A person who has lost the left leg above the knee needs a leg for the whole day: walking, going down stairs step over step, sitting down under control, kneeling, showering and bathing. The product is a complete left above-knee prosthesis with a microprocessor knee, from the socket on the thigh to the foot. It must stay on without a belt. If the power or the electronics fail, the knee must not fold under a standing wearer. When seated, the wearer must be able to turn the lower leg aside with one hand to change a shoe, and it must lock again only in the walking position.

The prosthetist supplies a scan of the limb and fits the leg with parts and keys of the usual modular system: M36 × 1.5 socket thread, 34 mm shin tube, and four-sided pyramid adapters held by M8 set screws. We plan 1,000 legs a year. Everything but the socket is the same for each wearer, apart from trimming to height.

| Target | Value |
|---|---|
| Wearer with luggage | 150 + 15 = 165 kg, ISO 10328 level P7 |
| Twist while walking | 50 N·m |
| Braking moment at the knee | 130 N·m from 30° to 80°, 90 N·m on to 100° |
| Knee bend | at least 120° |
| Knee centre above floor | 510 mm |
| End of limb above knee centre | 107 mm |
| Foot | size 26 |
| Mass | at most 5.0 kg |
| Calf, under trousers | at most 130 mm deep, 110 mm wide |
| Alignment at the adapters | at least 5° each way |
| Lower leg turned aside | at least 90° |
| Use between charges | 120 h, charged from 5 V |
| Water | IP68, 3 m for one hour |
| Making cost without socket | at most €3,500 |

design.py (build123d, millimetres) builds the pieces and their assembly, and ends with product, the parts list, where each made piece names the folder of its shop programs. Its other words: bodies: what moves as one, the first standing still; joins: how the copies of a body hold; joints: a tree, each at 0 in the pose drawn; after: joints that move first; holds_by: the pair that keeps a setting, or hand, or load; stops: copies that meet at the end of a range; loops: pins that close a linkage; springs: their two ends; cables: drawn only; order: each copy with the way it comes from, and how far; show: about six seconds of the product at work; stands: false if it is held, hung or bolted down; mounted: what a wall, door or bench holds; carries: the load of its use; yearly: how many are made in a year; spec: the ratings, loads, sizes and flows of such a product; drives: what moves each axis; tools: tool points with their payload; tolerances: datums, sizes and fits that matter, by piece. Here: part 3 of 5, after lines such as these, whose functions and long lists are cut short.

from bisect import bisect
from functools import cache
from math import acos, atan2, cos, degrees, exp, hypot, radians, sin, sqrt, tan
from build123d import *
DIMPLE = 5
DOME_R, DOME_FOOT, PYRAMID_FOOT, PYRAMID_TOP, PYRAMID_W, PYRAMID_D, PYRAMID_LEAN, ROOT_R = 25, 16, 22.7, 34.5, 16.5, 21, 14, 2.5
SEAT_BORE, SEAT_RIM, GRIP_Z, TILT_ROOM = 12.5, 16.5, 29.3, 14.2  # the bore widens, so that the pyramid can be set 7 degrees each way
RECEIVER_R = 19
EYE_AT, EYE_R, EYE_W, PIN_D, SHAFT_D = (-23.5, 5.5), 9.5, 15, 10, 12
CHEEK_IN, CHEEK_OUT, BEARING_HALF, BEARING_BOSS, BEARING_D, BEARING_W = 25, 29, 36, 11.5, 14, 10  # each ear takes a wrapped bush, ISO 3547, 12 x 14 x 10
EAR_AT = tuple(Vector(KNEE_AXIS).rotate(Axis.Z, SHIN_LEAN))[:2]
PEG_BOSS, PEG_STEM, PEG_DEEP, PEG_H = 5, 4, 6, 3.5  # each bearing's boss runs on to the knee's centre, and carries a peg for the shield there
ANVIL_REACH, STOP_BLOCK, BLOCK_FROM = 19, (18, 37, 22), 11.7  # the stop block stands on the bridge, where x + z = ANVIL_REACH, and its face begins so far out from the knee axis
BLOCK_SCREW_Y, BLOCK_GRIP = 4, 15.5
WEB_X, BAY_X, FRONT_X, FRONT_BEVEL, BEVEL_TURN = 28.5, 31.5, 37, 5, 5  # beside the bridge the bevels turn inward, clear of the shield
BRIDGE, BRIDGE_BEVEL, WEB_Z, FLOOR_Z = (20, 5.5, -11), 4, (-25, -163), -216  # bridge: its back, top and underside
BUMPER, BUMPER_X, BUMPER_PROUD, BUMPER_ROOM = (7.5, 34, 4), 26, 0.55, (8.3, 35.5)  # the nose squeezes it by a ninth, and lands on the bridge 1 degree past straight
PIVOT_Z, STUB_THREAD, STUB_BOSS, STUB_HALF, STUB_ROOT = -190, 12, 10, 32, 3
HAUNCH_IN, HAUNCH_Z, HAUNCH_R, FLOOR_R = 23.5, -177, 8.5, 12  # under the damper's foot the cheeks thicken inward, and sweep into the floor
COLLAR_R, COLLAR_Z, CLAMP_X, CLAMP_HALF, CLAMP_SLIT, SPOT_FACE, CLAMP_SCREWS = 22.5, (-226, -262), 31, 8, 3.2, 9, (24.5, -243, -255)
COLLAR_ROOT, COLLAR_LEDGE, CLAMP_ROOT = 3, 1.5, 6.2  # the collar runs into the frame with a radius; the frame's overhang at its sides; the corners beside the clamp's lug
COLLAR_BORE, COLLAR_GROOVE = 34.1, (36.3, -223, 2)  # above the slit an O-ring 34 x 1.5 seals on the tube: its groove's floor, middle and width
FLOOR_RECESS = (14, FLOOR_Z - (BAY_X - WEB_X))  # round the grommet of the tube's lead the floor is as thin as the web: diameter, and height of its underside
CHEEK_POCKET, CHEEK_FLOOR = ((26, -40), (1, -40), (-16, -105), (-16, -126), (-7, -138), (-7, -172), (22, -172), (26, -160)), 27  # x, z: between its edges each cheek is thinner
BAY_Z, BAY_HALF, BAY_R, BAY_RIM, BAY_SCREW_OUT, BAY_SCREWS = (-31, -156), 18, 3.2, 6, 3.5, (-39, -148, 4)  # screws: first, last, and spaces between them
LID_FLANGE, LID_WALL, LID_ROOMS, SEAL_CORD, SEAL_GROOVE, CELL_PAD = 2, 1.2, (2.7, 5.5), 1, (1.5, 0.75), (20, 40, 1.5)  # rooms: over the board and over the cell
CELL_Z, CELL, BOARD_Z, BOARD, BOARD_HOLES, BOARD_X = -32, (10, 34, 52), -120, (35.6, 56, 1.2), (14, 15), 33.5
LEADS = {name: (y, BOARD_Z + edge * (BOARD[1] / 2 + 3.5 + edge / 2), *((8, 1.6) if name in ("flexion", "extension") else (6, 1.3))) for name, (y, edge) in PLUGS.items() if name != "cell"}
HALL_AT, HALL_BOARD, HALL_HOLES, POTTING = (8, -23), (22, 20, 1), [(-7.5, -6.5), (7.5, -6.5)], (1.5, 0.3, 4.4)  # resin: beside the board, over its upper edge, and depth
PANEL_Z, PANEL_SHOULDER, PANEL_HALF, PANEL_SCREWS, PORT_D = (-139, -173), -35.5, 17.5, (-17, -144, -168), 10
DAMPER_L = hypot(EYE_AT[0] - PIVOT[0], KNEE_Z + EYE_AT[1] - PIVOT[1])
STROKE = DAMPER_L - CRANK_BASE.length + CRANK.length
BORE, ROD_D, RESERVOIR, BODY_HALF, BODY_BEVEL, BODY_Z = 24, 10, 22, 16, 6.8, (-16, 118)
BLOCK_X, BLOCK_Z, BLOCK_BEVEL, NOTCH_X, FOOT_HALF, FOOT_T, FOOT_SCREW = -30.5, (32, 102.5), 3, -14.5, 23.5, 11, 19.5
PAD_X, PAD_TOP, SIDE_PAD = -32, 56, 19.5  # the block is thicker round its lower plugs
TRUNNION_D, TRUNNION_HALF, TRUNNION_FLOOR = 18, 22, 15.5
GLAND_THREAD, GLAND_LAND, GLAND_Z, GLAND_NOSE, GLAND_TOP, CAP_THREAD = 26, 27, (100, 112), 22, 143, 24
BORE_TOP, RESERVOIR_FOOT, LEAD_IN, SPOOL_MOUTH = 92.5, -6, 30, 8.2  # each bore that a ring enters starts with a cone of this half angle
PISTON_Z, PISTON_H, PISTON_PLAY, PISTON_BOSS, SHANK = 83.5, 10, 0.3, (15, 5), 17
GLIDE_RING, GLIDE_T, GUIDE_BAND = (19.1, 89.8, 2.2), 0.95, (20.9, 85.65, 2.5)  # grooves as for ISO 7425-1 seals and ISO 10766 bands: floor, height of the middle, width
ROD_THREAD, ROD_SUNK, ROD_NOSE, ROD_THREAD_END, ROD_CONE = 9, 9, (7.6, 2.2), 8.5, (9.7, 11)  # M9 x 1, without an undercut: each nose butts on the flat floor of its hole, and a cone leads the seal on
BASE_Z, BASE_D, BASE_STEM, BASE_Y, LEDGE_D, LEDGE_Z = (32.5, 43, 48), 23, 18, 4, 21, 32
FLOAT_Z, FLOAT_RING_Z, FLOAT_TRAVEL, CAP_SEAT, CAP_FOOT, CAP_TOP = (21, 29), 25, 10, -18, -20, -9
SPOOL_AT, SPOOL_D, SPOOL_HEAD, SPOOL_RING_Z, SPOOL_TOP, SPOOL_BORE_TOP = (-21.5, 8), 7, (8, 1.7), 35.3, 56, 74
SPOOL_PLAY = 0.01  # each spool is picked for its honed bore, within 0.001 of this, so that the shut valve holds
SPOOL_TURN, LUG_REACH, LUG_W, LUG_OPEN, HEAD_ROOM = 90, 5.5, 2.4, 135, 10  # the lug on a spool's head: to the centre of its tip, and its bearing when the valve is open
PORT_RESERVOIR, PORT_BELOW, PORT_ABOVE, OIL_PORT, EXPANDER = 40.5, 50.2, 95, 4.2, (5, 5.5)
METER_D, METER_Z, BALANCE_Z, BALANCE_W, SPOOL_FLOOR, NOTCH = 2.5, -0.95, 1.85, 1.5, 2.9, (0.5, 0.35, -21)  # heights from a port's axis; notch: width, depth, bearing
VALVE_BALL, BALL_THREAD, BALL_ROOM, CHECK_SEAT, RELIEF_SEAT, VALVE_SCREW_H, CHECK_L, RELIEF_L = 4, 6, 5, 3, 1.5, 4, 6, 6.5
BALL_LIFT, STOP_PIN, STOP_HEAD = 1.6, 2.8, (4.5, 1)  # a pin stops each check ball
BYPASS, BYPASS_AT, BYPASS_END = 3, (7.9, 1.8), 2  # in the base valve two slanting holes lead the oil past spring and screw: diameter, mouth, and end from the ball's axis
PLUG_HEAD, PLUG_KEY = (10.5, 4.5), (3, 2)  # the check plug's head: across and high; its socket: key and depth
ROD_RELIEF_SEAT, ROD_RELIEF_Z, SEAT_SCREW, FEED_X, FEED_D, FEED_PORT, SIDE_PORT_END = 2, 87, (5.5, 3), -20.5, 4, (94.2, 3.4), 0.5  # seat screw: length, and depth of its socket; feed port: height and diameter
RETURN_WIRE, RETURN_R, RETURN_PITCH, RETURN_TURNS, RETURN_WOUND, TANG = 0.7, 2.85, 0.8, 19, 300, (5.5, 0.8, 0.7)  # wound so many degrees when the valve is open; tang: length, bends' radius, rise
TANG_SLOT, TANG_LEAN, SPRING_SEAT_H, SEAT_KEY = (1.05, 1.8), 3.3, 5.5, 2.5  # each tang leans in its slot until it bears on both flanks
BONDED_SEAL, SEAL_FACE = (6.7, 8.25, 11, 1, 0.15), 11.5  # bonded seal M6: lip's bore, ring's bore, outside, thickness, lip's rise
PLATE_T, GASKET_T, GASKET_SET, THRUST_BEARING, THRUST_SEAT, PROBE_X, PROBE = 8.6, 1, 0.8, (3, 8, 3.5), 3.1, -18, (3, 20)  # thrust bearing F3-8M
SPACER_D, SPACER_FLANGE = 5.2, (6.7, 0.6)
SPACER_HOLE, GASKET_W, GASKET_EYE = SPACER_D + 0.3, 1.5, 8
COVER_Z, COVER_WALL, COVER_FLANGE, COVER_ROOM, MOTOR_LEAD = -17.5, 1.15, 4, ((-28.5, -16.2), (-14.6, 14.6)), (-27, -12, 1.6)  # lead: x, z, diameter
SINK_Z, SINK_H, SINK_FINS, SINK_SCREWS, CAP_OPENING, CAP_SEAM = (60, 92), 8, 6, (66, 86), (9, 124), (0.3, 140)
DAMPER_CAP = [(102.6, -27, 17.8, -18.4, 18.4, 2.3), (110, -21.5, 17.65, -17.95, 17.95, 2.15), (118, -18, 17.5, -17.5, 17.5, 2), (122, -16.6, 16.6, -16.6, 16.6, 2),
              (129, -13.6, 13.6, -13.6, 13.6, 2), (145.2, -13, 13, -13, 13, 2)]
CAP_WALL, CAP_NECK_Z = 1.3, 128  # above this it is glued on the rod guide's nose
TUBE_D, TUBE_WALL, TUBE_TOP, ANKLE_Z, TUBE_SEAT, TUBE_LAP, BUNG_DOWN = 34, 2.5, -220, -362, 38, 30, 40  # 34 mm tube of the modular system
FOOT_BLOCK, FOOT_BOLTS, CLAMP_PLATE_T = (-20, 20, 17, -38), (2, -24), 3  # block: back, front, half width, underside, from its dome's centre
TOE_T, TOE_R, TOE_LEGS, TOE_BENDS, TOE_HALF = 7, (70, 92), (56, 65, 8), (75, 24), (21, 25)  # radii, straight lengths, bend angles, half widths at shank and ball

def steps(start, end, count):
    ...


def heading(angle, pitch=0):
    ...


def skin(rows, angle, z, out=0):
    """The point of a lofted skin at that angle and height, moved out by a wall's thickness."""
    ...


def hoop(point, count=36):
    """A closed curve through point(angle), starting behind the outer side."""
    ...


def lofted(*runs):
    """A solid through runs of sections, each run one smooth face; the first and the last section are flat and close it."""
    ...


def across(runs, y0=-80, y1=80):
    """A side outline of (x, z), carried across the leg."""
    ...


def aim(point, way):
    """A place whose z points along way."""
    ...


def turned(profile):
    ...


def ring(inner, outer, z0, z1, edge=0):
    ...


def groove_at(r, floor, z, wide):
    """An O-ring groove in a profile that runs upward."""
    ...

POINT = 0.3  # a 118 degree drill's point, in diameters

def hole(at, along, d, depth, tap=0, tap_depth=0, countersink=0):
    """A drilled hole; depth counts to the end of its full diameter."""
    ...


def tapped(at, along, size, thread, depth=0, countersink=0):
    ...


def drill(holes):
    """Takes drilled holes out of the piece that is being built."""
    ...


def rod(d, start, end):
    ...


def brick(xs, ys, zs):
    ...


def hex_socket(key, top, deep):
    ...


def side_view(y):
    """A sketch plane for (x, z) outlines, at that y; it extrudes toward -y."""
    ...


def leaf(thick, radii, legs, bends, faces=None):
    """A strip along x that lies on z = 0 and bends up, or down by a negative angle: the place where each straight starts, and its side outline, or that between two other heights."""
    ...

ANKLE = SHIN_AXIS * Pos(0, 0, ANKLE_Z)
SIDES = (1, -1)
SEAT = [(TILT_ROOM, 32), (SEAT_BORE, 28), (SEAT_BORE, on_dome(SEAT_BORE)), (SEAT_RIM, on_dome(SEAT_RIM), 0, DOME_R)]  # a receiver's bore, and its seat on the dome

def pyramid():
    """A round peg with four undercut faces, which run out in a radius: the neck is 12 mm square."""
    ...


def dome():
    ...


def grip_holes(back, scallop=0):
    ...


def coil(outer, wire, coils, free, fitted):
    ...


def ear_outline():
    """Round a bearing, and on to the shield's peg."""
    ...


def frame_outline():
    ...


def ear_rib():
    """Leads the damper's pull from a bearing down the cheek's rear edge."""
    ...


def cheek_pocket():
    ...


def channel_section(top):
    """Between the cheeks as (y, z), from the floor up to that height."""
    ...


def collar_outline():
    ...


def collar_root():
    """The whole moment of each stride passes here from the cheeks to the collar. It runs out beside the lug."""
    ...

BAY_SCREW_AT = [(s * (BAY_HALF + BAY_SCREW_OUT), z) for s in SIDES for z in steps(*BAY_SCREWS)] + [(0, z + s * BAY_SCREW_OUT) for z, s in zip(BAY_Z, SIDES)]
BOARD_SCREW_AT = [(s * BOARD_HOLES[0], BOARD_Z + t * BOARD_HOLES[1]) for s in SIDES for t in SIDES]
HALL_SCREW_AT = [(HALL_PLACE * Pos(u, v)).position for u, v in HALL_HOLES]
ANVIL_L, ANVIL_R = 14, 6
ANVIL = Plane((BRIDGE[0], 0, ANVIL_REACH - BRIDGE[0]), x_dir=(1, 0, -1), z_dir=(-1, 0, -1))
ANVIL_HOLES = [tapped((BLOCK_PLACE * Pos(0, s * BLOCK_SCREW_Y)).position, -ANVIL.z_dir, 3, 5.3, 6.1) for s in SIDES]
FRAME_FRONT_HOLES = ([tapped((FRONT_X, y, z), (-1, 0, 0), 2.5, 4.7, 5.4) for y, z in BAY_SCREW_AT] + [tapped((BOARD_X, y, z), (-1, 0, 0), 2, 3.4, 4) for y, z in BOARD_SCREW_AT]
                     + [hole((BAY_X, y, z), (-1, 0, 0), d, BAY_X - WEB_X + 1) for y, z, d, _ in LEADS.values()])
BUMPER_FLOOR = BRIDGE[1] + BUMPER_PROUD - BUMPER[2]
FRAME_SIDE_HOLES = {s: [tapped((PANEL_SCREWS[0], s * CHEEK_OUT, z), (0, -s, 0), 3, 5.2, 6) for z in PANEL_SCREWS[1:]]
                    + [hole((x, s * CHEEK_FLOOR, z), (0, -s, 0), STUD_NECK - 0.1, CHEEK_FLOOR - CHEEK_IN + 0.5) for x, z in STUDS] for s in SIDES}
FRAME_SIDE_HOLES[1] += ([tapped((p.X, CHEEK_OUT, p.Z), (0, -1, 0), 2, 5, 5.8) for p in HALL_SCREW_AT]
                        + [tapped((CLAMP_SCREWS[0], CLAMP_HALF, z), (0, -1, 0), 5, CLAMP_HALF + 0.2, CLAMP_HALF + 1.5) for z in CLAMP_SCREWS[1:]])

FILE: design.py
FRAME_SIDE_HOLES[-1] += ([hole((CLAMP_SCREWS[0], -CLAMP_HALF, z), (0, 1, 0), 5.5, CLAMP_HALF) for z in CLAMP_SCREWS[1:]]
                         + [hole((p.X, -CHEEK_OUT, p.Z), (0, 1, 0), 4, 5) for p in HALL_SCREW_AT])  # the key reaches the angle board's screws through these


def make_knee_frame():
    with BuildPart() as frame:
        with BuildSketch(side_view(CHEEK_OUT)):
            add(frame_outline())
        extrude(amount=2 * CHEEK_OUT)
        with BuildSketch(Plane.YZ.offset(-30)):  # it narrows toward the tube
            Polygon((-CHEEK_OUT, 20), (-CHEEK_OUT, -207), (-COLLAR_R - COLLAR_LEDGE, COLLAR_Z[0]), (COLLAR_R + COLLAR_LEDGE, COLLAR_Z[0]), (CHEEK_OUT, -207), (CHEEK_OUT, 20), align=None)
        extrude(amount=70, mode=Mode.INTERSECT)
        with BuildSketch(Plane.XY.offset(20)):  # bevels along its front
            with Locations(*[(FRONT_X, s * CHEEK_OUT) for s in SIDES]):
                RegularPolygon(FRONT_BEVEL, 4)
        extrude(amount=-220, mode=Mode.SUBTRACT)
        for s in SIDES:
            with BuildSketch(Plane((FRONT_X, s * (CHEEK_OUT + 2), BRIDGE[2]), x_dir=(1, 0, 0), z_dir=heading(-90 * s, 90 - BEVEL_TURN))):
                RegularPolygon(FRONT_BEVEL + 2, 4)
            extrude(amount=25, mode=Mode.SUBTRACT)
        with BuildSketch(side_view(BEARING_HALF)):
            add(ear_outline())
        extrude(amount=2 * BEARING_HALF)
        with BuildSketch(side_view(CHEEK_IN + BEARING_W)):
            add(ear_rib())
        extrude(amount=2 * (CHEEK_IN + BEARING_W))
        boss = turned([(0, CHEEK_OUT), (STUB_BOSS + STUB_ROOT, CHEEK_OUT), (STUB_BOSS, STUB_HALF, 0, STUB_ROOT), (0, STUB_HALF)])
        add([aim((0, 0, PIVOT_Z), (0, s, 0)) * boss for s in SIDES])
        with BuildSketch(Plane.XY.offset(COLLAR_Z[1])):
            add(collar_outline())
        extrude(amount=COLLAR_Z[0] - COLLAR_Z[1])
        add(collar_root())
        # the channel for head and damper: down to the bridge, down to the web, and right through
        for x, top in ((BRIDGE[0], 40), (WEB_X, BRIDGE[2]), (50, WEB_Z[1])):
            with BuildSketch(Plane.YZ.offset(x)):
                add(channel_section(top))
            extrude(amount=-90, mode=Mode.SUBTRACT)
        for z0, z1 in ((BRIDGE[1], 40), (WEB_Z[0], BRIDGE[2])):
            with BuildSketch(Plane.YZ.offset(50)):
                with Locations((0, (z0 + z1) / 2)):
                    RectangleRounded(2 * CHEEK_IN, z1 - z0, 6.5)
            extrude(amount=-90, mode=Mode.SUBTRACT)
        anvil = brick((-1 - ANVIL_R, ANVIL_L + ANVIL_R), (0.2 - CHEEK_IN, CHEEK_IN - 0.2), (0, 20))  # the stop block's seat
        add(ANVIL * anvil.fillet(ANVIL_R, anvil.edges()), mode=Mode.SUBTRACT)
        with BuildSketch(Plane.XY.offset(BUMPER_FLOOR)):  # the bumper's pocket holds it on all sides
            with Locations((BUMPER_X, 0)):
                RectangleRounded(*BUMPER_ROOM, 2.1)
        extrude(amount=BUMPER[2], mode=Mode.SUBTRACT)
        with BuildSketch(Plane.YZ.offset(BAY_X)):  # bay for cell and board
            with Locations((0, sum(BAY_Z) / 2)):
                RectangleRounded(2 * BAY_HALF, BAY_Z[0] - BAY_Z[1], BAY_R)
        extrude(amount=10, mode=Mode.SUBTRACT)
        with BuildSketch(Plane.YZ.offset(BAY_X)):  # ledges for the board
            for y, z in BOARD_SCREW_AT:
                with Locations((y * 1.2, z)):
                    SlotOverall(11.6, 6)
        extrude(amount=BOARD_X - BAY_X)
        drill([hole((0, 0, COLLAR_Z[1]), (0, 0, 1), LEADS["tube"][2], FLOOR_Z - COLLAR_Z[1] + 1)])  # for the tube's lead
        add(rod(FLOOR_RECESS[0], (0, 0, TUBE_TOP), (0, 0, FLOOR_RECESS[1])), mode=Mode.SUBTRACT)
        add(turned([(0, COLLAR_Z[1]), (COLLAR_BORE / 2 + 0.7, COLLAR_Z[1]), (COLLAR_BORE / 2, COLLAR_Z[1] + 0.7), *groove_at(COLLAR_BORE / 2, COLLAR_GROOVE[0] / 2, *COLLAR_GROOVE[1:]),
                    (COLLAR_BORE / 2, TUBE_TOP), (0, TUBE_TOP)]), mode=Mode.SUBTRACT)
        with BuildSketch(Plane.YZ):  # the clamp's slit
            with Locations((0, COLLAR_Z[1])):
                SlotOverall(62, CLAMP_SLIT, rotation=90)
        extrude(amount=CLAMP_X, mode=Mode.SUBTRACT)
        for s in SIDES:
            extrude(side_view(s * CHEEK_FLOOR) * cheek_pocket(), amount=CHEEK_OUT - CHEEK_FLOOR, dir=(0, s, 0), mode=Mode.SUBTRACT)
            drill([hole((EAR_AT[0], s * BEARING_HALF, EAR_AT[1]), (0, -s, 0), BEARING_D, 13, countersink=BEARING_D + 0.6), hole((0, s * BEARING_HALF, 0), (0, -s, 0), PEG_STEM, PEG_DEEP + 0.5),
                   hole((0, s * STUB_HALF, PIVOT_Z), (0, -s, 0), STUB_THREAD, STUB_HALF - HAUNCH_IN + 2), *FRAME_SIDE_HOLES[s]])
        drill(FRAME_FRONT_HOLES + ANVIL_HOLES)
        add([rod(SPOT_FACE, (CLAMP_SCREWS[0], -CLAMP_HALF, z), (CLAMP_SCREWS[0], -COLLAR_R, z)) for z in CLAMP_SCREWS[1:]], mode=Mode.SUBTRACT)
    return frame.part


BEARING_CAP = [(0, -0.7), (BEARING_D / 2 - 0.03, -0.7, 0.2), (BEARING_D / 2 - 0.03, 0), (10.5, 0), (10.5, 1.2, 0.6), (0, 1.2)]
SHIELD_PEG = [(0, -PEG_DEEP), (PEG_STEM / 2 - 0.05, -PEG_DEEP, 0.4), (PEG_STEM / 2 - 0.05, 0), (DIMPLE / 2 - 0.1, 0), (DIMPLE / 2 - 0.1, PEG_H, 0.4), (0, PEG_H)]
STUB_SHOULDER = TRUNNION_HALF + 1.15
STUB_AXLE = [(0, TRUNNION_FLOOR + 0.5), (PIN_D / 2 - 0.015, TRUNNION_FLOOR + 0.5, 0.5), (PIN_D / 2 - 0.015, STUB_SHOULDER), (STUB_THREAD / 2, STUB_SHOULDER, 0.4),
             (STUB_THREAD / 2, STUB_HALF - 1.6), (5.3, STUB_HALF - 1.6), (5.3, STUB_HALF), (8, STUB_HALF), (8, STUB_HALF + 2, 0.6), (0, STUB_HALF + 2)]
KEY, KEY_DEEP = 5, 4


def key_socket(top, way=-1):
    """A broached hexagon socket, with room for the chips under it."""
    drill([hole((0, 0, top), (0, 0, way), KEY, KEY_DEEP + 1.5)])
    add(hex_socket(KEY, top + (KEY_DEEP if way > 0 else 0), KEY_DEEP), mode=Mode.SUBTRACT)


def make_bearing_cap():
    """Shuts the bearing."""
    return turned(BEARING_CAP)


def make_shield_peg():
    """The shield snaps over it."""
    return turned(SHIELD_PEG)


def make_stop_block():
    """Both flexion stops land on it, beside its screws, and it props them on the bridge."""
    with BuildPart() as block:
        Box(*STOP_BLOCK, align=(Align.CENTER, Align.CENTER, Align.MIN))
        with Locations(*[(0, s * BLOCK_SCREW_Y, STOP_BLOCK[2]) for s in SIDES]):
            CounterBoreHole(1.6, 3, STOP_BLOCK[2] - BLOCK_GRIP)
    return block.part


def make_stub_axle():
    with BuildPart() as axle:
        add(turned(STUB_AXLE))
        key_socket(STUB_HALF + 2)
    return axle.part


def make_extension_bumper():
    """90 Shore A."""
    with BuildPart() as bumper:
        with BuildSketch():
            RectangleRounded(*BUMPER[:2], 2)
        extrude(amount=BUMPER[2])
    return bumper.part


def bay_outline(grow):
    with BuildSketch() as plan:
        with Locations((0, sum(BAY_Z) / 2)):
            RectangleRounded(2 * (BAY_HALF + grow), BAY_Z[0] - BAY_Z[1] + 2 * grow, BAY_R + grow)
    return plan.sketch


LID_HALF, LID_CORNER, LID_ENDS = BAY_HALF - 0.6, 2.1, (BAY_Z[1] + 0.6, CELL_Z - CELL[2] - 2)  # of the two rooms, which begin at the bay's top
LID_BEGIN = BAY_Z[0] - 0.6


def lid_hump(end, high, grow):
    with BuildPart() as hump:
        with BuildSketch():
            with Locations((0, (LID_BEGIN + end) / 2)):
                RectangleRounded(2 * (LID_HALF + grow), LID_BEGIN - end + 2 * grow, LID_CORNER + grow)
        extrude(amount=high + grow, taper=1)
        fillet(hump.faces().sort_by(Axis.Z)[-1].edges(), (LID_WALL + grow) / 2)
    return hump.part


def make_bay_lid():
    with BuildPart() as lid:
        extrude(bay_outline(BAY_RIM), amount=LID_FLANGE)
        for grow, mode in ((LID_WALL, Mode.ADD), (0, Mode.SUBTRACT)):
            for end, high in zip(LID_ENDS, LID_ROOMS):
                add(lid_hump(end, high, grow), mode=mode)
        flange = next(face for face in lid.faces().filter_by(Axis.Z) if abs(face.center().Z - LID_FLANGE) < 0.01)
        fillet(flange.inner_wires()[0].edges(), 0.5)
        extrude(bay_outline(SEAL_GROOVE[0]) - bay_outline(0), amount=SEAL_GROOVE[1], mode=Mode.SUBTRACT)
        with Locations(*[(*at, LID_FLANGE) for at in BAY_SCREW_AT]):
            Hole(1.35)
    return lid.part


def make_cell_pad():
    """Squeezed by a third, it holds the cell."""
    with BuildPart() as pad:
        with BuildSketch():
            RectangleRounded(*CELL_PAD[:2], 3)
        extrude(amount=CELL_PAD[2])
    return pad.part


def circuit_board(size, holes):
    with BuildPart() as board:
        with BuildSketch():
            RectangleRounded(*size[:2], 1)
            with Locations(*holes):
                Circle(1.1, mode=Mode.SUBTRACT)
        extrude(amount=size[2])
    return board.part


def make_main_board():
    return circuit_board(BOARD, [(y, z - BOARD_Z) for y, z in BOARD_SCREW_AT])


def make_angle_board():
    """A three-axis Hall chip reads the direction of the ring magnet's field, 25 to 105 mT; the head's end play moves that by a degree."""
    return circuit_board(HALL_BOARD, HALL_HOLES)


PORT_Z, PANEL_X, PORT_X, LIGHTS = sum(PANEL_Z) / 2 - 3, -47, -53, [(s * 5, sum(PANEL_Z) / 2 + 6) for s in SIDES]
PANEL_WALL, PANEL_FRONT, PANEL_FLARE, PANEL_SPREAD, PORT_WALL, CUP_RIM, PANEL_LEAD_X = 1.5, -12, 0.22, 3.5, 3, -41, -44.3
PANEL_HOLES = [hole((PANEL_SCREWS[0], s * (CHEEK_OUT + PANEL_WALL), z), (0, -s, 0), 3.3, PANEL_WALL + 0.5) for s in SIDES for z in PANEL_SCREWS[1:]]


def panel_boss(x, inset=0):
    with BuildSketch(Plane.YZ.offset(x)) as boss:
        with Locations((0, sum(PANEL_Z) / 2)):
            RectangleRounded(18 - 2 * inset, 22 - 2 * inset, 5 - inset)
    return boss.sketch


def panel_plan(wall):
    """Its legs open a little toward the front."""
    half = CHEEK_OUT + PANEL_WALL - wall
    side = (PANEL_FRONT + wall, half + PANEL_FLARE), (PANEL_SHOULDER + wall / 2, half), (PANEL_X + wall, PANEL_HALF - wall / 2)
    with BuildSketch() as plan:
        Polygon(*side, *[(x, -y) for x, y in side[::-1]], align=None)
        fillet([v for v in vertices() if v.X < PANEL_SHOULDER + 1], 3 - wall)
    return plan.sketch


def panel_span():
    """Between its upper and its lower edge, which close toward the back."""
    rise = (PANEL_FRONT + 2 - PANEL_X) * tan(radians(PANEL_SPREAD))
    return across([((PANEL_X - 1, PANEL_Z[1]), (PANEL_FRONT + 2, PANEL_Z[1] - rise), (PANEL_FRONT + 2, PANEL_Z[0] + rise), (PANEL_X - 1, PANEL_Z[0]))])


def panel_cup():
    with BuildPart() as cup:
        extrude(panel_boss(PORT_X + PORT_WALL, PANEL_WALL + 0.1), amount=CUP_RIM - PORT_X - PORT_WALL, taper=-1)
        fillet(cup.faces().sort_by(Axis.X)[0].edges(), PANEL_WALL / 2)
    return cup.part


def panel_blank():
    """Port and lights end in a cup, which is filled with resin; their lead leaves it in a notch."""
    with BuildPart() as panel:
        extrude(Pos(0, 0, PANEL_Z[1] - 3) * (panel_plan(0) - panel_plan(PANEL_WALL)), amount=PANEL_Z[0] - PANEL_Z[1] + 6)
        add(panel_span(), mode=Mode.INTERSECT)
        extrude(panel_boss(PANEL_X), amount=PORT_X - PANEL_X, taper=1)
        extrude(panel_boss(PANEL_X + PANEL_WALL), amount=CUP_RIM - PANEL_X - PANEL_WALL, taper=1)
        walls = [face for face in panel.faces().filter_by(Axis.X) if face.inner_wires()]
        fillet([edge for face in walls for edge in face.inner_wires()[0].edges()], PANEL_WALL / 2)
        add(panel_cup(), mode=Mode.SUBTRACT)
        with BuildSketch(Plane.YZ.offset(PANEL_LEAD_X - 0.9)):
            with Locations((8.5, PORT_Z)):
                Rectangle(5, LEADS["panel"][3] + 0.4)
        extrude(amount=5, taper=-1, mode=Mode.SUBTRACT)
        add([rod(d + 0.1, (PORT_X, y, z), (PORT_X + PORT_WALL, y, z)) for d, (y, z) in zip((PORT_D, 3, 3), ((0, PORT_Z), *LIGHTS))], mode=Mode.SUBTRACT)
    return panel.part


def make_rear_panel():
    with BuildPart() as panel:
        add(panel_blank())
        drill(PANEL_HOLES)
    return panel.part


# ---------------------------------------------------------------- damper
# Bending: under the piston > flexion spool > reservoir > upper check valve > over the piston.
# Straightening: over the piston > feed gallery > extension spool > reservoir > base check valve > under the piston.
# Each side has a relief valve to the reservoir. Both spools are hollow and open to the reservoir, so that no working pressure pushes on their ends.

def seated_ball(seat, point=POINT):
    """From the end of a ball's room to the ball's centre, when it lies on the edge of its seat."""
    return sqrt(VALVE_BALL ** 2 - seat ** 2) / 2 - point * (BALL_ROOM - seat)


def lead_in(mouth, bore):
    return (mouth - bore) / 2 / tan(radians(LEAD_IN))


SPOOLS = {"Flexion": (SPOOL_AT[0], SPOOL_AT[1]), "Extension": (SPOOL_AT[0], -SPOOL_AT[1])}

PORTS = [(PAD_X if z < PAD_TOP else BLOCK_X, s * SPOOL_AT[1], z) for s, heights in ((1, (PORT_RESERVOIR, PORT_BELOW, PORT_ABOVE)), (-1, (PORT_RESERVOIR, PORT_ABOVE)), (0, FEED_PORT[:1])) for z in heights]
SEAL_SEAT, PLUG_Z, PORT_END = BLOCK_Z[1] - BONDED_SEAL[3], BLOCK_Z[1] - BALL_THREAD, -2.5
SIDE_PORT, FEED_TOP = (SPOOL_AT[0], -SIDE_PAD, PORT_BELOW), (FEED_X, 0, SEAL_SEAT)
PLUGGED = [*((port, (-1, 0, 0)) for port in PORTS), (SIDE_PORT, (0, -1, 0)), (FEED_TOP, (0, 0, 1))]
UPPER_SEAT = PLUG_Z - CHECK_L - VALVE_BALL / 2 - seated_ball(CHECK_SEAT)
GLAND_CORE, CAP_CORE, CAP_THREAD_END = GLAND_THREAD - 1, CAP_THREAD - 1, RESERVOIR_FOOT - 2
CYLINDER_BORE = [(0, BODY_Z[0]), (CAP_THREAD / 2, BODY_Z[0]), (CAP_THREAD / 2, CAP_THREAD_END), (CAP_CORE / 2, CAP_THREAD_END), (CAP_CORE / 2, RESERVOIR_FOOT),
                 (RESERVOIR / 2, RESERVOIR_FOOT + lead_in(CAP_CORE, RESERVOIR)), (RESERVOIR / 2, LEDGE_Z), (LEDGE_D / 2, LEDGE_Z), (LEDGE_D / 2, BASE_Z[1]), (BASE_D / 2, BASE_Z[1]),
                 (BASE_D / 2, BASE_Z[2]), (BORE / 2, BASE_Z[2]), (BORE / 2, BORE_TOP - lead_in(GLAND_CORE, BORE)), (GLAND_CORE / 2, BORE_TOP),  # the ring passes the upper ports untouched
                 (GLAND_CORE / 2, 99.5), (GLAND_THREAD / 2, 99.5), (GLAND_THREAD / 2, GLAND_Z[1]),
                 (GLAND_LAND / 2, GLAND_Z[1]), (GLAND_LAND / 2, BODY_Z[1] - 0.6), (GLAND_LAND / 2 + 0.6, BODY_Z[1]), (0, BODY_Z[1])]
SPOOL_BORES = [hole((*at, BLOCK_Z[0]), (0, 0, 1), SPOOL_D, SPOOL_BORE_TOP - BLOCK_Z[0]) for at in SPOOLS.values()]
PORT_HOLES = [hole(at, (1, 0, 0), OIL_PORT if at[1] else FEED_PORT[1], PORT_END - at[0]) for at in PORTS] + [tapped((BLOCK_X, 0, z), (1, 0, 0), 3, 4.8, 5.6) for z in SINK_SCREWS]
ROD_RELIEF_BALL = (*SPOOLS["Extension"], ROD_RELIEF_Z - seated_ball(ROD_RELIEF_SEAT, 0))
ROD_RELIEF_FLOOR = round(ROD_RELIEF_BALL[2] - VALVE_BALL / 2 - RELIEF_L, 2)
TANG_Z = SPOOL_TOP - TANG_SLOT[1] + RETURN_WIRE / 2
RETURN_H = RETURN_TURNS * RETURN_PITCH + 2 * (2 * TANG[1] + TANG[2])  # from tang to tang
SPRING_SEAT_Z = TANG_Z + RETURN_H + RETURN_WIRE / 2 - TANG_SLOT[1]
SIDE_PORT_HOLE = hole(SIDE_PORT, (0, 1, 0), OIL_PORT, SIDE_PAD + SIDE_PORT_END)
GALLERY_HOLES = [tapped((*SPOOLS["Flexion"], SEAL_SEAT), (0, 0, -1), BALL_THREAD, 6.5, SEAL_SEAT - UPPER_SEAT), hole((*SPOOLS["Flexion"], UPPER_SEAT), (0, 0, -1), CHECK_SEAT, UPPER_SEAT - SPOOL_BORE_TOP),
                 tapped((*SPOOLS["Flexion"], SPOOL_BORE_TOP), (0, 0, 1), BALL_THREAD, 6.2, 7.8), hole((FEED_X, 0, SEAL_SEAT - EXPANDER[1]), (0, 0, -1), FEED_D, SEAL_SEAT - EXPANDER[1] - PORT_BELOW),
                 hole((*SPOOLS["Extension"], ROD_RELIEF_FLOOR), (0, 0, -1), 2.5, ROD_RELIEF_FLOOR - SPOOL_BORE_TOP + 1)]
ROD_RELIEF_TAP = ROD_RELIEF_Z - 1.5
FOOT_HOLES = ([tapped((SPOOL_AT[0], s * FOOT_SCREW, BLOCK_Z[0]), (0, 0, 1), 3, 7) for s in SIDES]
              + [hole((PROBE_X, 0, BLOCK_Z[0]), (0, 0, 1), PROBE[0] + 0.2, PROBE[1] - PLATE_T)])


def make_cylinder():
    with BuildPart() as cylinder:
        with BuildSketch(side_view(BODY_HALF)):
            Polygon((NOTCH_X, BODY_Z[0]), (BODY_HALF, BODY_Z[0]), (BODY_HALF, BLOCK_Z[1]), (BLOCK_X + BLOCK_BEVEL, BLOCK_Z[1]), (BLOCK_X, BLOCK_Z[1] - BLOCK_BEVEL),
                    (BLOCK_X, PAD_TOP + 3.5), (PAD_X, PAD_TOP - 1), (PAD_X, BLOCK_Z[0]), (NOTCH_X, BLOCK_Z[0]), align=None)
        extrude(amount=2 * BODY_HALF)
        chamfer(cylinder.edges().filter_by(Axis.Z).group_by(Axis.X)[-1], BODY_BEVEL)
        add(rod(2 * BODY_HALF - 0.2, (0, 0, BLOCK_Z[1]), (0, 0, BODY_Z[1])))
        add(brick((PAD_X, NOTCH_X), (-FOOT_HALF, FOOT_HALF), (BLOCK_Z[0], BLOCK_Z[0] + FOOT_T)))  # foot for the motors
        add(brick((PAD_X, NOTCH_X), (-SIDE_PAD, 0), (BLOCK_Z[0], PAD_TOP - 1)))
        add(rod(TRUNNION_D, (0, -TRUNNION_HALF, 0), (0, TRUNNION_HALF, 0)))
        add(turned(CYLINDER_BORE), mode=Mode.SUBTRACT)
        for s in SIDES:
            add(aim((0, 0, 0), (0, s, 0)) * turned([(0, TRUNNION_FLOOR), (6, TRUNNION_FLOOR), (6, TRUNNION_HALF - 0.5), (6.5, TRUNNION_HALF), (0, TRUNNION_HALF)]), mode=Mode.SUBTRACT)
        add([rod(EXPANDER[0], at, Vector(at) - Vector(out) * EXPANDER[1]) for at, out in PLUGGED], mode=Mode.SUBTRACT)
        add([rod(SEAL_FACE, (*at, SEAL_SEAT), (*at, BLOCK_Z[1])) for at in SPOOLS.values()] + [rod(EXPANDER[0] + 2, FEED_TOP, (FEED_X, 0, BLOCK_Z[1]))], mode=Mode.SUBTRACT)
        add([rod(d, (*SPOOLS["Extension"], z), (*SPOOLS["Extension"], SEAL_SEAT)) for d, z in ((BALL_ROOM, ROD_RELIEF_FLOOR), (BALL_THREAD, ROD_RELIEF_TAP))], mode=Mode.SUBTRACT)
        with Locations(*[(*at, BLOCK_Z[0]) for at in SPOOLS.values()]):
            Cone(SPOOL_MOUTH / 2, SPOOL_D / 2, lead_in(SPOOL_MOUTH, SPOOL_D), align=(Align.CENTER, Align.CENTER, Align.MIN), mode=Mode.SUBTRACT)
        drill([*SPOOL_BORES, *PORT_HOLES, SIDE_PORT_HOLE, *GALLERY_HOLES, *FOOT_HOLES])
    return cylinder.part


SEAL_Z, BUSH_Z, WIPER_Z = (GLAND_Z[0] + 2, GLAND_Z[0] + 7.3), 124, GLAND_TOP - 4
ROD_GUIDE = [(9, GLAND_Z[0], 0.4), (GLAND_THREAD / 2, GLAND_Z[0], 0.7), (GLAND_THREAD / 2, 110), (12.3, 110), (12.3, GLAND_Z[1] + 0.5), (GLAND_LAND / 2 - 0.03, GLAND_Z[1] + 0.5),
             *groove_at(GLAND_LAND / 2 - 0.03, 12.3, 115, 2), (GLAND_LAND / 2 - 0.03, BODY_Z[1]), (15, BODY_Z[1]), (15, 120, 0.3), (GLAND_NOSE / 2, 120), (GLAND_NOSE / 2, GLAND_TOP, 0.5),
             (8, GLAND_TOP, 0.4), (8, WIPER_Z), (6, WIPER_Z, 0.4), (6, BUSH_Z), (ROD_D / 2 + 0.15, BUSH_Z), (ROD_D / 2 + 0.15, SEAL_Z[1]), (9, SEAL_Z[1])]
ROD_GUIDE_HOLES = [hole((0, s * GLAND_NOSE / 2, 123), (0, -s, 0), 3, 2) for s in SIDES]  # for a hook spanner
SEAL_RETAINER = [(ROD_D / 2 + 0.5, GLAND_Z[0]), (9.03, GLAND_Z[0]), (9.03, SEAL_Z[0], 0.3), (ROD_D / 2 + 0.5, SEAL_Z[0])]
PISTON_TOP, PISTON_R = PISTON_Z + PISTON_H + PISTON_BOSS[1], (BORE - PISTON_PLAY) / 2
ROD_Z = (PISTON_TOP - ROD_SUNK, DAMPER_L - SHANK + ROD_SUNK)
ROD_END = [(0, 0), (ROD_NOSE[0] / 2, 0, 0.2), (ROD_NOSE[0] / 2, ROD_NOSE[1] - 0.7), (ROD_THREAD / 2, ROD_NOSE[1]), (ROD_THREAD / 2, ROD_CONE[0]), (ROD_D / 2 - 0.015, ROD_CONE[1])]
PISTON_ROD = [(r, ROD_Z[0] + z, *more) for r, z, *more in ROD_END] + [(r, ROD_Z[1] - z, *more) for r, z, *more in ROD_END[::-1]]
PISTON = [(0, PISTON_Z), (PISTON_R, PISTON_Z, 0.2), *groove_at(PISTON_R, GUIDE_BAND[0] / 2, *GUIDE_BAND[1:]), *groove_at(PISTON_R, GLIDE_RING[0] / 2, *GLIDE_RING[1:]), (PISTON_R, PISTON_Z + PISTON_H, 0.5),
          (PISTON_BOSS[0] / 2, PISTON_Z + PISTON_H), (PISTON_BOSS[0] / 2, PISTON_TOP, 0.4), (0, PISTON_TOP)]
PISTON_HOLES = [hole((0, s * 7.2, PISTON_Z), (0, 0, 1), 2.5, 2) for s in SIDES]  # for a pin spanner
ROD_TAP = ROD_SUNK - 1.5
ROD_SOCKET = [(0, 0), (ROD_THREAD / 2 + 0.3, 0), (ROD_THREAD / 2, -0.3), (ROD_THREAD / 2, -ROD_TAP), (ROD_THREAD / 2 - 0.5, -ROD_TAP), (ROD_THREAD / 2 - 0.5, -ROD_SUNK), (0, -ROD_SUNK)]
BASE_VALVE = [(0, BASE_Z[0]), (BASE_STEM / 2, BASE_Z[0], 0.5), (BASE_STEM / 2, BASE_Z[1]), (BASE_D / 2 + 0.035, BASE_Z[1], 0.3), (BASE_D / 2 + 0.035, BASE_Z[2], 0.3), (0, BASE_Z[2])]
BASE_SEAT = BASE_Z[2] - VALVE_SCREW_H - CHECK_L - VALVE_BALL / 2 - seated_ball(CHECK_SEAT)
RELIEF_AT = BASE_Z[0] + VALVE_SCREW_H + RELIEF_L + VALVE_BALL / 2 + seated_ball(RELIEF_SEAT, 0)
CHECK_HOLES = [tapped((0, BASE_Y, BASE_Z[2]), (0, 0, -1), BALL_THREAD, 5.5, BASE_Z[2] - BASE_SEAT), hole((0, BASE_Y, BASE_SEAT), (0, 0, -1), CHECK_SEAT, BASE_SEAT - BASE_Z[0])]
RELIEF_HOLES = [tapped((0, -BASE_Y, BASE_Z[0]), (0, 0, 1), BALL_THREAD, 5.5, 8), hole((0, -BASE_Y, BASE_Z[2]), (0, 0, -1), RELIEF_SEAT, BASE_Z[2] - RELIEF_AT + 0.5)]
VALVE_KEY = 3
VALVE_SCREW = ring(VALVE_KEY, BALL_THREAD, 0, VALVE_SCREW_H)
BYPASS_WAYS = [(Vector(s * BYPASS_AT[0], BYPASS_AT[1], BASE_Z[2]), Vector(s * BYPASS_END, BASE_Y - 0.5, BASE_SEAT + 1.7)) for s in SIDES]
BYPASS_HOLES = [hole(mouth - (end - mouth).normalized(), end - mouth, BYPASS, round((end - mouth).length + 1, 1)) for mouth, end in BYPASS_WAYS]
BALL_STOP = [(0, BALL_LIFT - CHECK_L), (STOP_PIN / 2, BALL_LIFT - CHECK_L, 0.2), (STOP_PIN / 2, -STOP_HEAD[1]), (STOP_HEAD[0] / 2, -STOP_HEAD[1]), (STOP_HEAD[0] / 2, 0), (0, 0)]
CHECK_PLUG = [*((r, z - BALL_THREAD, *more) for r, z, *more in BALL_STOP[:-1]), (BALL_THREAD / 2, 0.5 - BALL_THREAD), (BALL_THREAD / 2, -1.5), (2.3, -1.5), (2.3, 0), (PLUG_HEAD[0] / 2, 0),
              (PLUG_HEAD[0] / 2, PLUG_HEAD[1], 1), (0, PLUG_HEAD[1])]
RELIEF_SCREW = ring(ROD_RELIEF_SEAT, BALL_THREAD, 0, SEAT_SCREW[0])
SPRING_SEAT = ring(SEAT_KEY, BALL_THREAD, 0, SPRING_SEAT_H)
FLOAT_BACK = FLOAT_Z[1] - LEDGE_Z  # it goes back so far as the oil cools or is lost: 1.1 cm3
RESERVOIR_PISTON = [(0, CAP_SEAT + FLOAT_TRAVEL), (3.5, CAP_SEAT + FLOAT_TRAVEL, 0.5), (3.5, FLOAT_Z[0] - 5), (6.5, FLOAT_Z[0] - 2), (6.5, FLOAT_Z[0]), (RESERVOIR / 2 - 0.04, FLOAT_Z[0], 0.4),
                    *groove_at(RESERVOIR / 2 - 0.04, 9.35, FLOAT_RING_Z, 2.7), (RESERVOIR / 2 - 0.04, FLOAT_Z[1], 0.2), (0, FLOAT_Z[1])]
RESERVOIR_CAP = [(0, CAP_FOOT), (13.5, CAP_FOOT, 0.4), (13.5, BODY_Z[0]), (11.3, BODY_Z[0]), (11.3, BODY_Z[0] + 1.6), (CAP_THREAD / 2, BODY_Z[0] + 1.6),
                 (CAP_THREAD / 2, CAP_TOP, 0.7), (10, CAP_TOP, 0.3), (10, CAP_SEAT), (0, CAP_SEAT)]
RESERVOIR_CAP_HOLES = [hole((0, s * 5, CAP_FOOT), (0, 0, 1), 2, 0.9) for s in SIDES]  # for a pin spanner
# The relief spring gives 40 N on its seat of 1.5 mm; its screw is set on the bench, so that it opens at 220 bar: 185 N m at 60 degrees of bend.
# On the rod side's seat of 2 mm the same spring opens at 130 bar, which pulls the rod with 4.9 kN at most.
# The reservoir's spring gives 245 to 450 N; through the oil and the rod that straightens the knee with up to 1.4 N m.
CHECK_COIL, RELIEF_COIL, RESERVOIR_COIL = (4, 0.3, 6, 7.3, CHECK_L - STOP_HEAD[1] + 0.9), (4.6, 0.9, 4, 8.25, RELIEF_L + 0.55), (19.5, 3, 6, 47, FLOAT_Z[0] - CAP_SEAT)
RESERVOIR_TRAVEL = STROKE * (ROD_D / RESERVOIR) ** 2


def make_rod_guide():
    with BuildPart() as guide:
        add(turned(ROD_GUIDE))
        drill(ROD_GUIDE_HOLES)
    return guide.part


def make_seal_retainer():
    return turned(SEAL_RETAINER)


def make_piston_rod():
    return turned(PISTON_ROD)


def make_piston():
    with BuildPart() as piston:
        add(turned(PISTON))
        add(Pos(0, 0, PISTON_TOP) * turned(ROD_SOCKET), mode=Mode.SUBTRACT)
        drill(PISTON_HOLES)
    return piston.part


def make_rod_eye():
    with BuildPart() as eye:
        with BuildSketch(side_view(EYE_W / 2)):
            Circle(EYE_R)
            Rectangle(13, SHANK, align=(Align.CENTER, Align.MAX))
            fillet([v for v in vertices() if -10 < v.Y < -1], 4.2)
        extrude(amount=EYE_W)
        for s in SIDES:
            drill([hole((0, s * EYE_W / 2, 0), (0, -s, 0), 12, EYE_W / 2 + 1, countersink=12.6)])
        add(aim((0, 0, -SHANK), (0, 0, -1)) * turned(ROD_SOCKET), mode=Mode.SUBTRACT)
    return eye.part


def make_base_valve():
    """Parts the cylinder from the reservoir, and holds a check valve and the relief valve."""
    with BuildPart() as base:
        add(turned(BASE_VALVE))
        drill(CHECK_HOLES + RELIEF_HOLES + BYPASS_HOLES)
        add(rod(BALL_ROOM, (0, -BASE_Y, BASE_Z[0]), (0, -BASE_Y, RELIEF_AT)), mode=Mode.SUBTRACT)  # a flat floor: the ball seals on the edge of the small hole
    return base.part


def make_valve_screw():
    """Backs a valve spring; the relief valve's oil passes through its socket."""
    with BuildPart() as screw:
        add(turned(VALVE_SCREW))
        add(hex_socket(VALVE_KEY + 0.02, VALVE_SCREW_H, VALVE_SCREW_H), mode=Mode.SUBTRACT)
    return screw.part


def make_ball_stop():
    """Its head lies under the screw, and its pin stops the ball long before the spring is solid."""
    return turned(BALL_STOP)


def make_check_plug():
    """Shuts the gallery on a bonded seal, and stops the upper check ball."""
    key, deep = PLUG_KEY
    with BuildPart() as plug:
        add(turned(CHECK_PLUG))
        drill([hole((0, 0, PLUG_HEAD[1]), (0, 0, -1), key, deep + 0.5)])
        add(hex_socket(key + 0.02, PLUG_HEAD[1], deep), mode=Mode.SUBTRACT)
    return plug.part


def make_relief_seat():
    """The ball seals on the edge of its hole; it is screwed down on the bench until the valve opens at its pressure."""
    length, deep = SEAT_SCREW
    with BuildPart() as seat:
        add(turned(RELIEF_SCREW))
        drill([hole((0, 0, length), (0, 0, -1), VALVE_KEY, deep + 0.7)])
        add(hex_socket(VALVE_KEY + 0.02, length, deep), mode=Mode.SUBTRACT)
    return seat.part


def make_spring_seat():
    """Holds the return spring's upper tang; a key through the check valve's seat winds it up, before its thread is locked."""
    with BuildPart() as seat:
        add(turned(SPRING_SEAT))
        add(hex_socket(SEAT_KEY + 0.02, SPRING_SEAT_H, SPRING_SEAT_H), mode=Mode.SUBTRACT)
        Box(2 * BALL_THREAD, TANG_SLOT[0], TANG_SLOT[1], align=(Align.CENTER, Align.CENTER, Align.MIN), mode=Mode.SUBTRACT)
    return seat.part


TANG_TURN = degrees(atan2(TANG[1], RETURN_R))  # each tang lies across the axis, at this angle to where the coil begins
TANG_R = hypot(RETURN_R, TANG[1])


def make_return_spring():
    """Shuts the flexion valve when its motor lets go: 36 N mm open and 25 shut, against 16 of seal and gear."""
    length, bend, rise = TANG
    knee, coil_z = heading(-TANG_TURN) * TANG_R, 2 * bend + rise
    with BuildPart() as leg:
        with BuildLine() as path:
            FilletPolyline(knee - heading(-TANG_TURN) * length, knee, knee + Vector(0, 0, coil_z), (RETURN_R, 0.1, coil_z), radius=bend)
        with BuildSketch(Plane(path.wire() @ 0, z_dir=path.wire() % 0)):
            Circle(RETURN_WIRE / 2)
        sweep(path=path.wire())
    with BuildPart() as spring:
        add(turned(ring(2 * RETURN_R - RETURN_WIRE - 0.02, 2 * RETURN_R + RETURN_WIRE + 0.02, coil_z - RETURN_WIRE / 2 - 0.01, RETURN_H - coil_z + RETURN_WIRE / 2 + 0.01)))
        add([leg.part, Pos(0, 0, RETURN_H) * Rot(180, 0, 0) * leg.part])
    return spring.part


def make_check_spring():
    return coil(*CHECK_COIL)


def make_relief_spring():
    return coil(*RELIEF_COIL)


def make_reservoir_piston():
    """Its stem lands in the cap before the spring is solid."""
    return turned(RESERVOIR_PISTON)


def make_reservoir_spring():
    return coil(*RESERVOIR_COIL)


def make_reservoir_cap():
    """A closed cup: no water reaches the spring or the bore."""
    with BuildPart() as cap:
        add(turned(RESERVOIR_CAP))
        drill(RESERVOIR_CAP_HOLES)
    return cap.part


MOTOR_Z, MOTOR_SCREW_SEAT = BLOCK_Z[0] - GASKET_SET - PLATE_T, 1.2
SPOOL_R, SPOOL_FOOT, SPOOL_SLOT = (SPOOL_D - SPOOL_PLAY) / 2, MOTOR_Z + THRUST_SEAT + THRUST_BEARING[2], (-1.03, 1.53, 3.7)
SPOOL_NECK, SPOOL_HOLLOW = SPOOL_FOOT + SPOOL_HEAD[1], 4
METER_WAY = {"Flexion": 0, "Extension": 90}  # bearing of the port that each spool throttles


def spool_profile(head=SPOOL_HEAD[0]):
    """The wide groove is always open to the reservoir. The narrow one joins the port to the blind stub opposite, so that the oil presses alike from both sides."""
    return [(0, SPOOL_FOOT), (head / 2, SPOOL_FOOT), (head / 2, SPOOL_NECK), (SPOOL_R, SPOOL_NECK), *groove_at(SPOOL_R, 2.65, SPOOL_RING_Z, 1.5),
            *groove_at(SPOOL_R, SPOOL_FLOOR, PORT_RESERVOIR, OIL_PORT), *groove_at(SPOOL_R, SPOOL_FLOOR, PORT_BELOW + BALANCE_Z, BALANCE_W), (SPOOL_R, SPOOL_TOP, 0.4), (0, SPOOL_TOP)]


def spool_holes(name):
    out = heading(METER_WAY[name])
    return [hole((0, 0, SPOOL_TOP), (0, 0, -1), SPOOL_HOLLOW, SPOOL_TOP - PORT_RESERVOIR + 1.7),
            *(hole(out * SPOOL_D / 2 + Vector(0, 0, z), -out, d, SPOOL_D + 1) for d, z in ((METER_D, PORT_BELOW + METER_Z), (3.2, PORT_RESERVOIR)))]


def spool(name):
    """Hollow. Its cross hole leaves the port at 53 degrees; two saw notches then throttle from 0.35 mm2 to shut at 80. The motor's flatted shaft is bedded in its slot, without play."""
    wide, deep, bearing = NOTCH
    with BuildPart() as body:
        add(turned(spool_profile()))
        with BuildSketch(Plane.XY.offset(SPOOL_FOOT)):
            SlotCenterPoint(heading(LUG_OPEN) * LUG_REACH / 2, heading(LUG_OPEN) * LUG_REACH, LUG_W)
        extrude(amount=SPOOL_HEAD[1])
        drill(spool_holes(name))
        with Locations((0, 0, PORT_BELOW + METER_Z)), PolarLocations(SPOOL_R - deep, 2, METER_WAY[name] + bearing):
            Box(1, SPOOL_D, wide, align=(Align.MIN, Align.CENTER, Align.CENTER), mode=Mode.SUBTRACT)
        with BuildSketch(Plane.XY.offset(SPOOL_FOOT)):
            with Locations(Rot(0, 0, MOTOR_FLAT) * Pos(sum(SPOOL_SLOT[:2]) / 2, 0)):
                Rectangle(SPOOL_SLOT[1] - SPOOL_SLOT[0], 10)
        extrude(amount=SPOOL_SLOT[2], mode=Mode.SUBTRACT)
        if name == "Flexion":  # for the return spring's lower tang
            with Locations((0, 0, SPOOL_TOP)):
                Box(2 * SPOOL_D, TANG_SLOT[0], 2 * TANG_SLOT[1], mode=Mode.SUBTRACT)
    return body.part


def make_flexion_spool():
    return spool("Flexion")


def make_extension_spool():
    return spool("Extension")


MOTOR_FLAT = LUG_OPEN - 180  # the shaft's flat faces the lug
MOTOR_SCREW_AT = [(x, y + s * 4.5) for x, y in SPOOLS.values() for s in SIDES]
FOOT_SCREW_AT = [(SPOOL_AT[0], s * FOOT_SCREW) for s in SIDES]
THRUST_ROOM, HEAD_FLOOR, SCREW_WAY = THRUST_BEARING[1] + 0.05, SPOOL_FOOT - MOTOR_Z - 0.2, 3.4
SPACER_Z = MOTOR_Z - GASKET_SET - COVER_FLANGE
COVER_SPACER = [(SCREW_WAY / 2, -SPACER_FLANGE[1]), (SPACER_FLANGE[0] / 2, -SPACER_FLANGE[1]), (SPACER_FLANGE[0] / 2, 0), (SPACER_D / 2, 0), (SPACER_D / 2, MOTOR_Z - SPACER_Z, 0.2), (SCREW_WAY / 2, MOTOR_Z - SPACER_Z)]


def motor_flange(holes=SPACER_HOLE):
    with BuildSketch() as flange:
        with Locations(((PAD_X + NOTCH_X - 0.2) / 2, 0)):
            RectangleRounded(NOTCH_X - 0.2 - PAD_X, 2 * FOOT_HALF, 2)
        with Locations(*FOOT_SCREW_AT):
            Circle(holes / 2, mode=Mode.SUBTRACT)
    return flange.sketch


def lug_room():
    """The lug strikes its ends, open and shut: the controller runs each spool against one to find its zero."""
    with BuildSketch() as room:
        with BuildLine():
            arc = CenterArc((0, 0), LUG_REACH, LUG_OPEN, SPOOL_TURN)
            Polyline(arc @ 1, (0, 0), arc @ 0)
        make_face()
        offset(amount=LUG_W / 2 + 0.02)
        Circle(HEAD_ROOM / 2)
    return room.sketch


def make_motor_plate():
    """Carries both motors, and takes the reservoir's 45 N on each spool through a ball bearing. Its two pads bear on the cylinder, through the gasket."""
    with BuildPart() as plate:
        extrude(motor_flange(SCREW_WAY), amount=PLATE_T)
        add([Pos(*at, PLATE_T) * turned(ring(SCREW_WAY, SPACER_D, 0, GASKET_SET)) for at in FOOT_SCREW_AT])
        with Locations(*[(*at, PLATE_T) for at in SPOOLS.values()]):
            CounterBoreHole(2.1, THRUST_ROOM / 2, PLATE_T - THRUST_SEAT)
        with Locations(*[(*at, PLATE_T) for at in MOTOR_SCREW_AT]):
            CounterBoreHole(0.9, 1.6, PLATE_T - MOTOR_SCREW_SEAT)
        with Locations((PROBE_X, 0, PLATE_T)):
            Hole(PROBE[0] / 2 + 0.05)
        for at in SPOOLS.values():
            extrude(Pos(*at, HEAD_FLOOR) * lug_room(), amount=PLATE_T, dir=(0, 0, 1), mode=Mode.SUBTRACT)
    return plate.part


def cover_room(grow=0):
    (x0, x1), (y0, y1) = COVER_ROOM
    with BuildSketch() as room:
        with Locations(((x0 + x1) / 2, 0)):
            RectangleRounded(x1 - x0 + 2 * grow, y1 - y0 + 2 * grow, 1 + grow)
    return room.sketch


def make_motor_gasket():
    """One on each face of the motor plate, squeezed by a fifth. A narrow frame of 50 Shore A, so that it bears lightly on the cover; two eyes locate it."""
    with BuildPart() as gasket:
        with BuildSketch():
            add(cover_room(GASKET_W))
            add(cover_room(), mode=Mode.SUBTRACT)
            with Locations(*FOOT_SCREW_AT):
                Circle(GASKET_EYE / 2)
                Circle(SPACER_HOLE / 2, mode=Mode.SUBTRACT)
        extrude(amount=GASKET_T)
    return gasket.part


COVER_HOLES = [hole((MOTOR_LEAD[0], s * (COVER_ROOM[1][1] + 3), MOTOR_LEAD[1]), (0, -s, 0), MOTOR_LEAD[2] + 0.4, 3.5) for s in SIDES]


def cover_blank():
    """A rib runs down each side, in which a lead is potted."""
    x, z, d = MOTOR_LEAD
    top = MOTOR_Z - GASKET_SET
    with BuildPart() as cover:
        extrude(Pos(0, 0, top) * motor_flange(), amount=-COVER_FLANGE, taper=1)
        extrude(Pos(0, 0, COVER_Z) * cover_room(COVER_WALL - 0.03), amount=top - COVER_FLANGE - COVER_Z, taper=-0.52)
        with BuildSketch(Plane.XY.offset(z - d - 1)):
            with Locations((x + 0.4, 0)):
                RectangleRounded(d + 3, 2 * COVER_ROOM[1][1] + 5, 1)
        extrude(amount=top - COVER_FLANGE - z + d + 1, taper=-0.52)
        extrude(Pos(0, 0, COVER_Z + COVER_WALL) * cover_room(), amount=top - COVER_Z, taper=-0.52, mode=Mode.SUBTRACT)
    return cover.part


def make_motor_cover():
    with BuildPart() as cover:
        add(cover_blank())
        drill(COVER_HOLES)
    return cover.part


def make_cover_spacer():
    """Takes the screw's force past the cover and its gasket to the motor plate."""
    return turned(COVER_SPACER)


SINK_BASE, SINK_GAP = 2, 3.5


def make_heat_sink():
    """Lies on z = 0; the two screws stand in its wide middle channel."""
    length = SINK_Z[1] - SINK_Z[0]
    with BuildPart() as sink:
        Box(2 * BODY_HALF, length, SINK_BASE, align=(Align.CENTER, Align.CENTER, Align.MIN))
        with Locations(*[(s * (BODY_HALF - 1 - k * (2 + SINK_GAP)), 0) for s in SIDES for k in range(SINK_FINS // 2)]):
            Box(2, length, SINK_H, align=(Align.CENTER, Align.CENTER, Align.MIN))
        with Locations(*[(0, z - sum(SINK_Z) / 2, SINK_BASE) for z in SINK_SCREWS]):
            Hole(1.7)
    return sink.part


def cap_skin(z0, z1, out=0):
    return lofted([hoop(lambda a: skin(DAMPER_CAP, a, z, out), 24) for z in steps(z0, z1, 14)])


def cap_body():
    """Its top is set in by a fine step."""
    (z0, *_), (z1, _, r, *_), (step, z) = DAMPER_CAP[0], DAMPER_CAP[-1], CAP_SEAM
    with BuildPart() as body:
        add(cap_skin(z0, z))
        add(turned([(0, z), (r + 0.1 - step, z), (r - step, z1, 0.5), (0, z1)]))
    return body.part


def cap_room():
    """The hollow, the rooms over the gallery plugs, and an opening in front, which lets water drain."""
    z0, z1, r = DAMPER_CAP[0][0] - 1, DAMPER_CAP[-1][0], GLAND_NOSE / 2
    with BuildPart() as room:
        add(cap_skin(z0, CAP_NECK_Z, -CAP_WALL))
        add(turned([(0, CAP_NECK_Z - 2), (r + 2, CAP_NECK_Z - 2), (r + 0.28, CAP_NECK_Z + 3), (r + 0.05, GLAND_TOP, 0.45), (7.5, GLAND_TOP), (7.5, z1), (0, z1)]))
        add([Pos(*at) * turned([(0, z0), (SEAL_FACE / 2 + 0.4, z0), (SEAL_FACE / 2, BLOCK_Z[1] + PLUG_HEAD[1] + 0.4), (0, BLOCK_Z[1] + PLUG_HEAD[1] + 0.4)]) for at in SPOOLS.values()])
        with BuildSketch(Plane.XY.offset(CAP_OPENING[1])):
            Rectangle(18, 2 * CAP_OPENING[0], align=(Align.MIN, Align.CENTER))
        extrude(amount=z0 - CAP_OPENING[1], taper=-3.5)
    return room.part


def make_damper_cap():
    with BuildPart() as cap:
        add(cap_body())
        add(cap_room(), mode=Mode.SUBTRACT)
    return cap.part


# ---------------------------------------------------------------- tube and foot

TUBE_L = TUBE_TOP - ANKLE_Z - TUBE_SEAT
TUBE_BORE = TUBE_D - 2 * TUBE_WALL
SENSOR_TUBE = [(TUBE_BORE / 2, 0), (TUBE_D / 2, 0, 0.8), (TUBE_D / 2, TUBE_L, 0.8), (TUBE_BORE / 2, TUBE_L)]

ANKLE_RECEIVER = [*SEAT, (RECEIVER_R, 20.5), (RECEIVER_R, TUBE_SEAT + 2), (TUBE_D / 2 + 1.3, TUBE_SEAT + 6), (TUBE_D / 2 + 1.3, TUBE_SEAT + TUBE_LAP, 0.2), (TUBE_D / 2 + 0.1, TUBE_SEAT + TUBE_LAP, 0.5),
                  (TUBE_D / 2 + 0.1, TUBE_SEAT + 0.8), (TUBE_D / 2 - 0.7, TUBE_SEAT, 0, 0.8), (TILT_ROOM, TUBE_SEAT)]
TUBE_BUNG = [(0, -12), (TUBE_BORE / 2 - 0.15, -12, 0.8), *groove_at(TUBE_BORE / 2 - 0.15, 12.9, -6, 2.7), (TUBE_BORE / 2 - 0.15, 0, 0.4), (0, 0)]
BUNG_BORE, TUBE_PLUG_TOP = 8, 31.5


def make_sensor_tube():
    """Its top is plain, so that it is sawn to the wearer's knee height: gauges and bung lie below, and are placed from its foot."""
    return turned(SENSOR_TUBE)


def make_ankle_receiver():
    with BuildPart() as receiver:
        add(turned(ANKLE_RECEIVER))
        drill(grip_holes(13.5))
    return receiver.part


def make_tube_bung():
    """Seals the gauges' room from above, and carries the socket deep enough for its plug to stand inside the tube."""
    with BuildPart() as bung:
        add(turned(TUBE_BUNG))
        drill([hole((0, 0, 0), (0, 0, -1), BUNG_BORE, 13)])
    return bung.part


def make_lower_bung():
    """Seals the gauges' room against the water that comes in through the ankle."""
    return turned(TUBE_BUNG)


FOOT_BLOCK_HOLES = [tapped((FOOT_BLOCK[0], 0, z), (1, 0, 0), 8, 13) for z in FOOT_BOLTS]
FOOT_WEB, FOOT_RIB = (10, 7), 3  # thickness of the block's back and top, and of the ribs between them


def make_foot_block():
    back, front, half, under = FOOT_BLOCK
    with BuildPart() as block:
        with BuildSketch(side_view(half)):
            Polygon((back, under), (back + FOOT_WEB[0], under), (front, DOME_FOOT - FOOT_WEB[1]), (front, DOME_FOOT), (back, DOME_FOOT), align=None)
        extrude(amount=2 * half)
        with BuildSketch(side_view(half - FOOT_RIB)):
            with Locations((back + FOOT_WEB[0], DOME_FOOT - FOOT_WEB[1])):
                RectangleRounded(50, 60, 4, align=(Align.MIN, Align.MAX))
        extrude(amount=2 * (half - FOOT_RIB), mode=Mode.SUBTRACT)
        add([dome(), pyramid()])
        drill(FOOT_BLOCK_HOLES)
    return block.part


def make_clamp_plate():
    with BuildPart() as plate:
        with BuildSketch():
            with Locations((sum(FOOT_BOLTS) / 2, 0)):
                RectangleRounded(FOOT_BOLTS[0] - FOOT_BOLTS[1] + 22, 32, 6)
            with Locations(*[(z, 0) for z in FOOT_BOLTS]):
                Circle(4.25, mode=Mode.SUBTRACT)
        extrude(amount=CLAMP_PLATE_T)
    return plate.part


TOE_PLACES, TOE_SIDE = leaf(TOE_T, TOE_R, TOE_LEGS, TOE_BENDS)
TOE_SPRING = ANKLE * Plane((FOOT_BLOCK[0] - TOE_T, 0, DOME_FOOT), x_dir=(0, 0, -1), z_dir=(1, 0, 0)).location
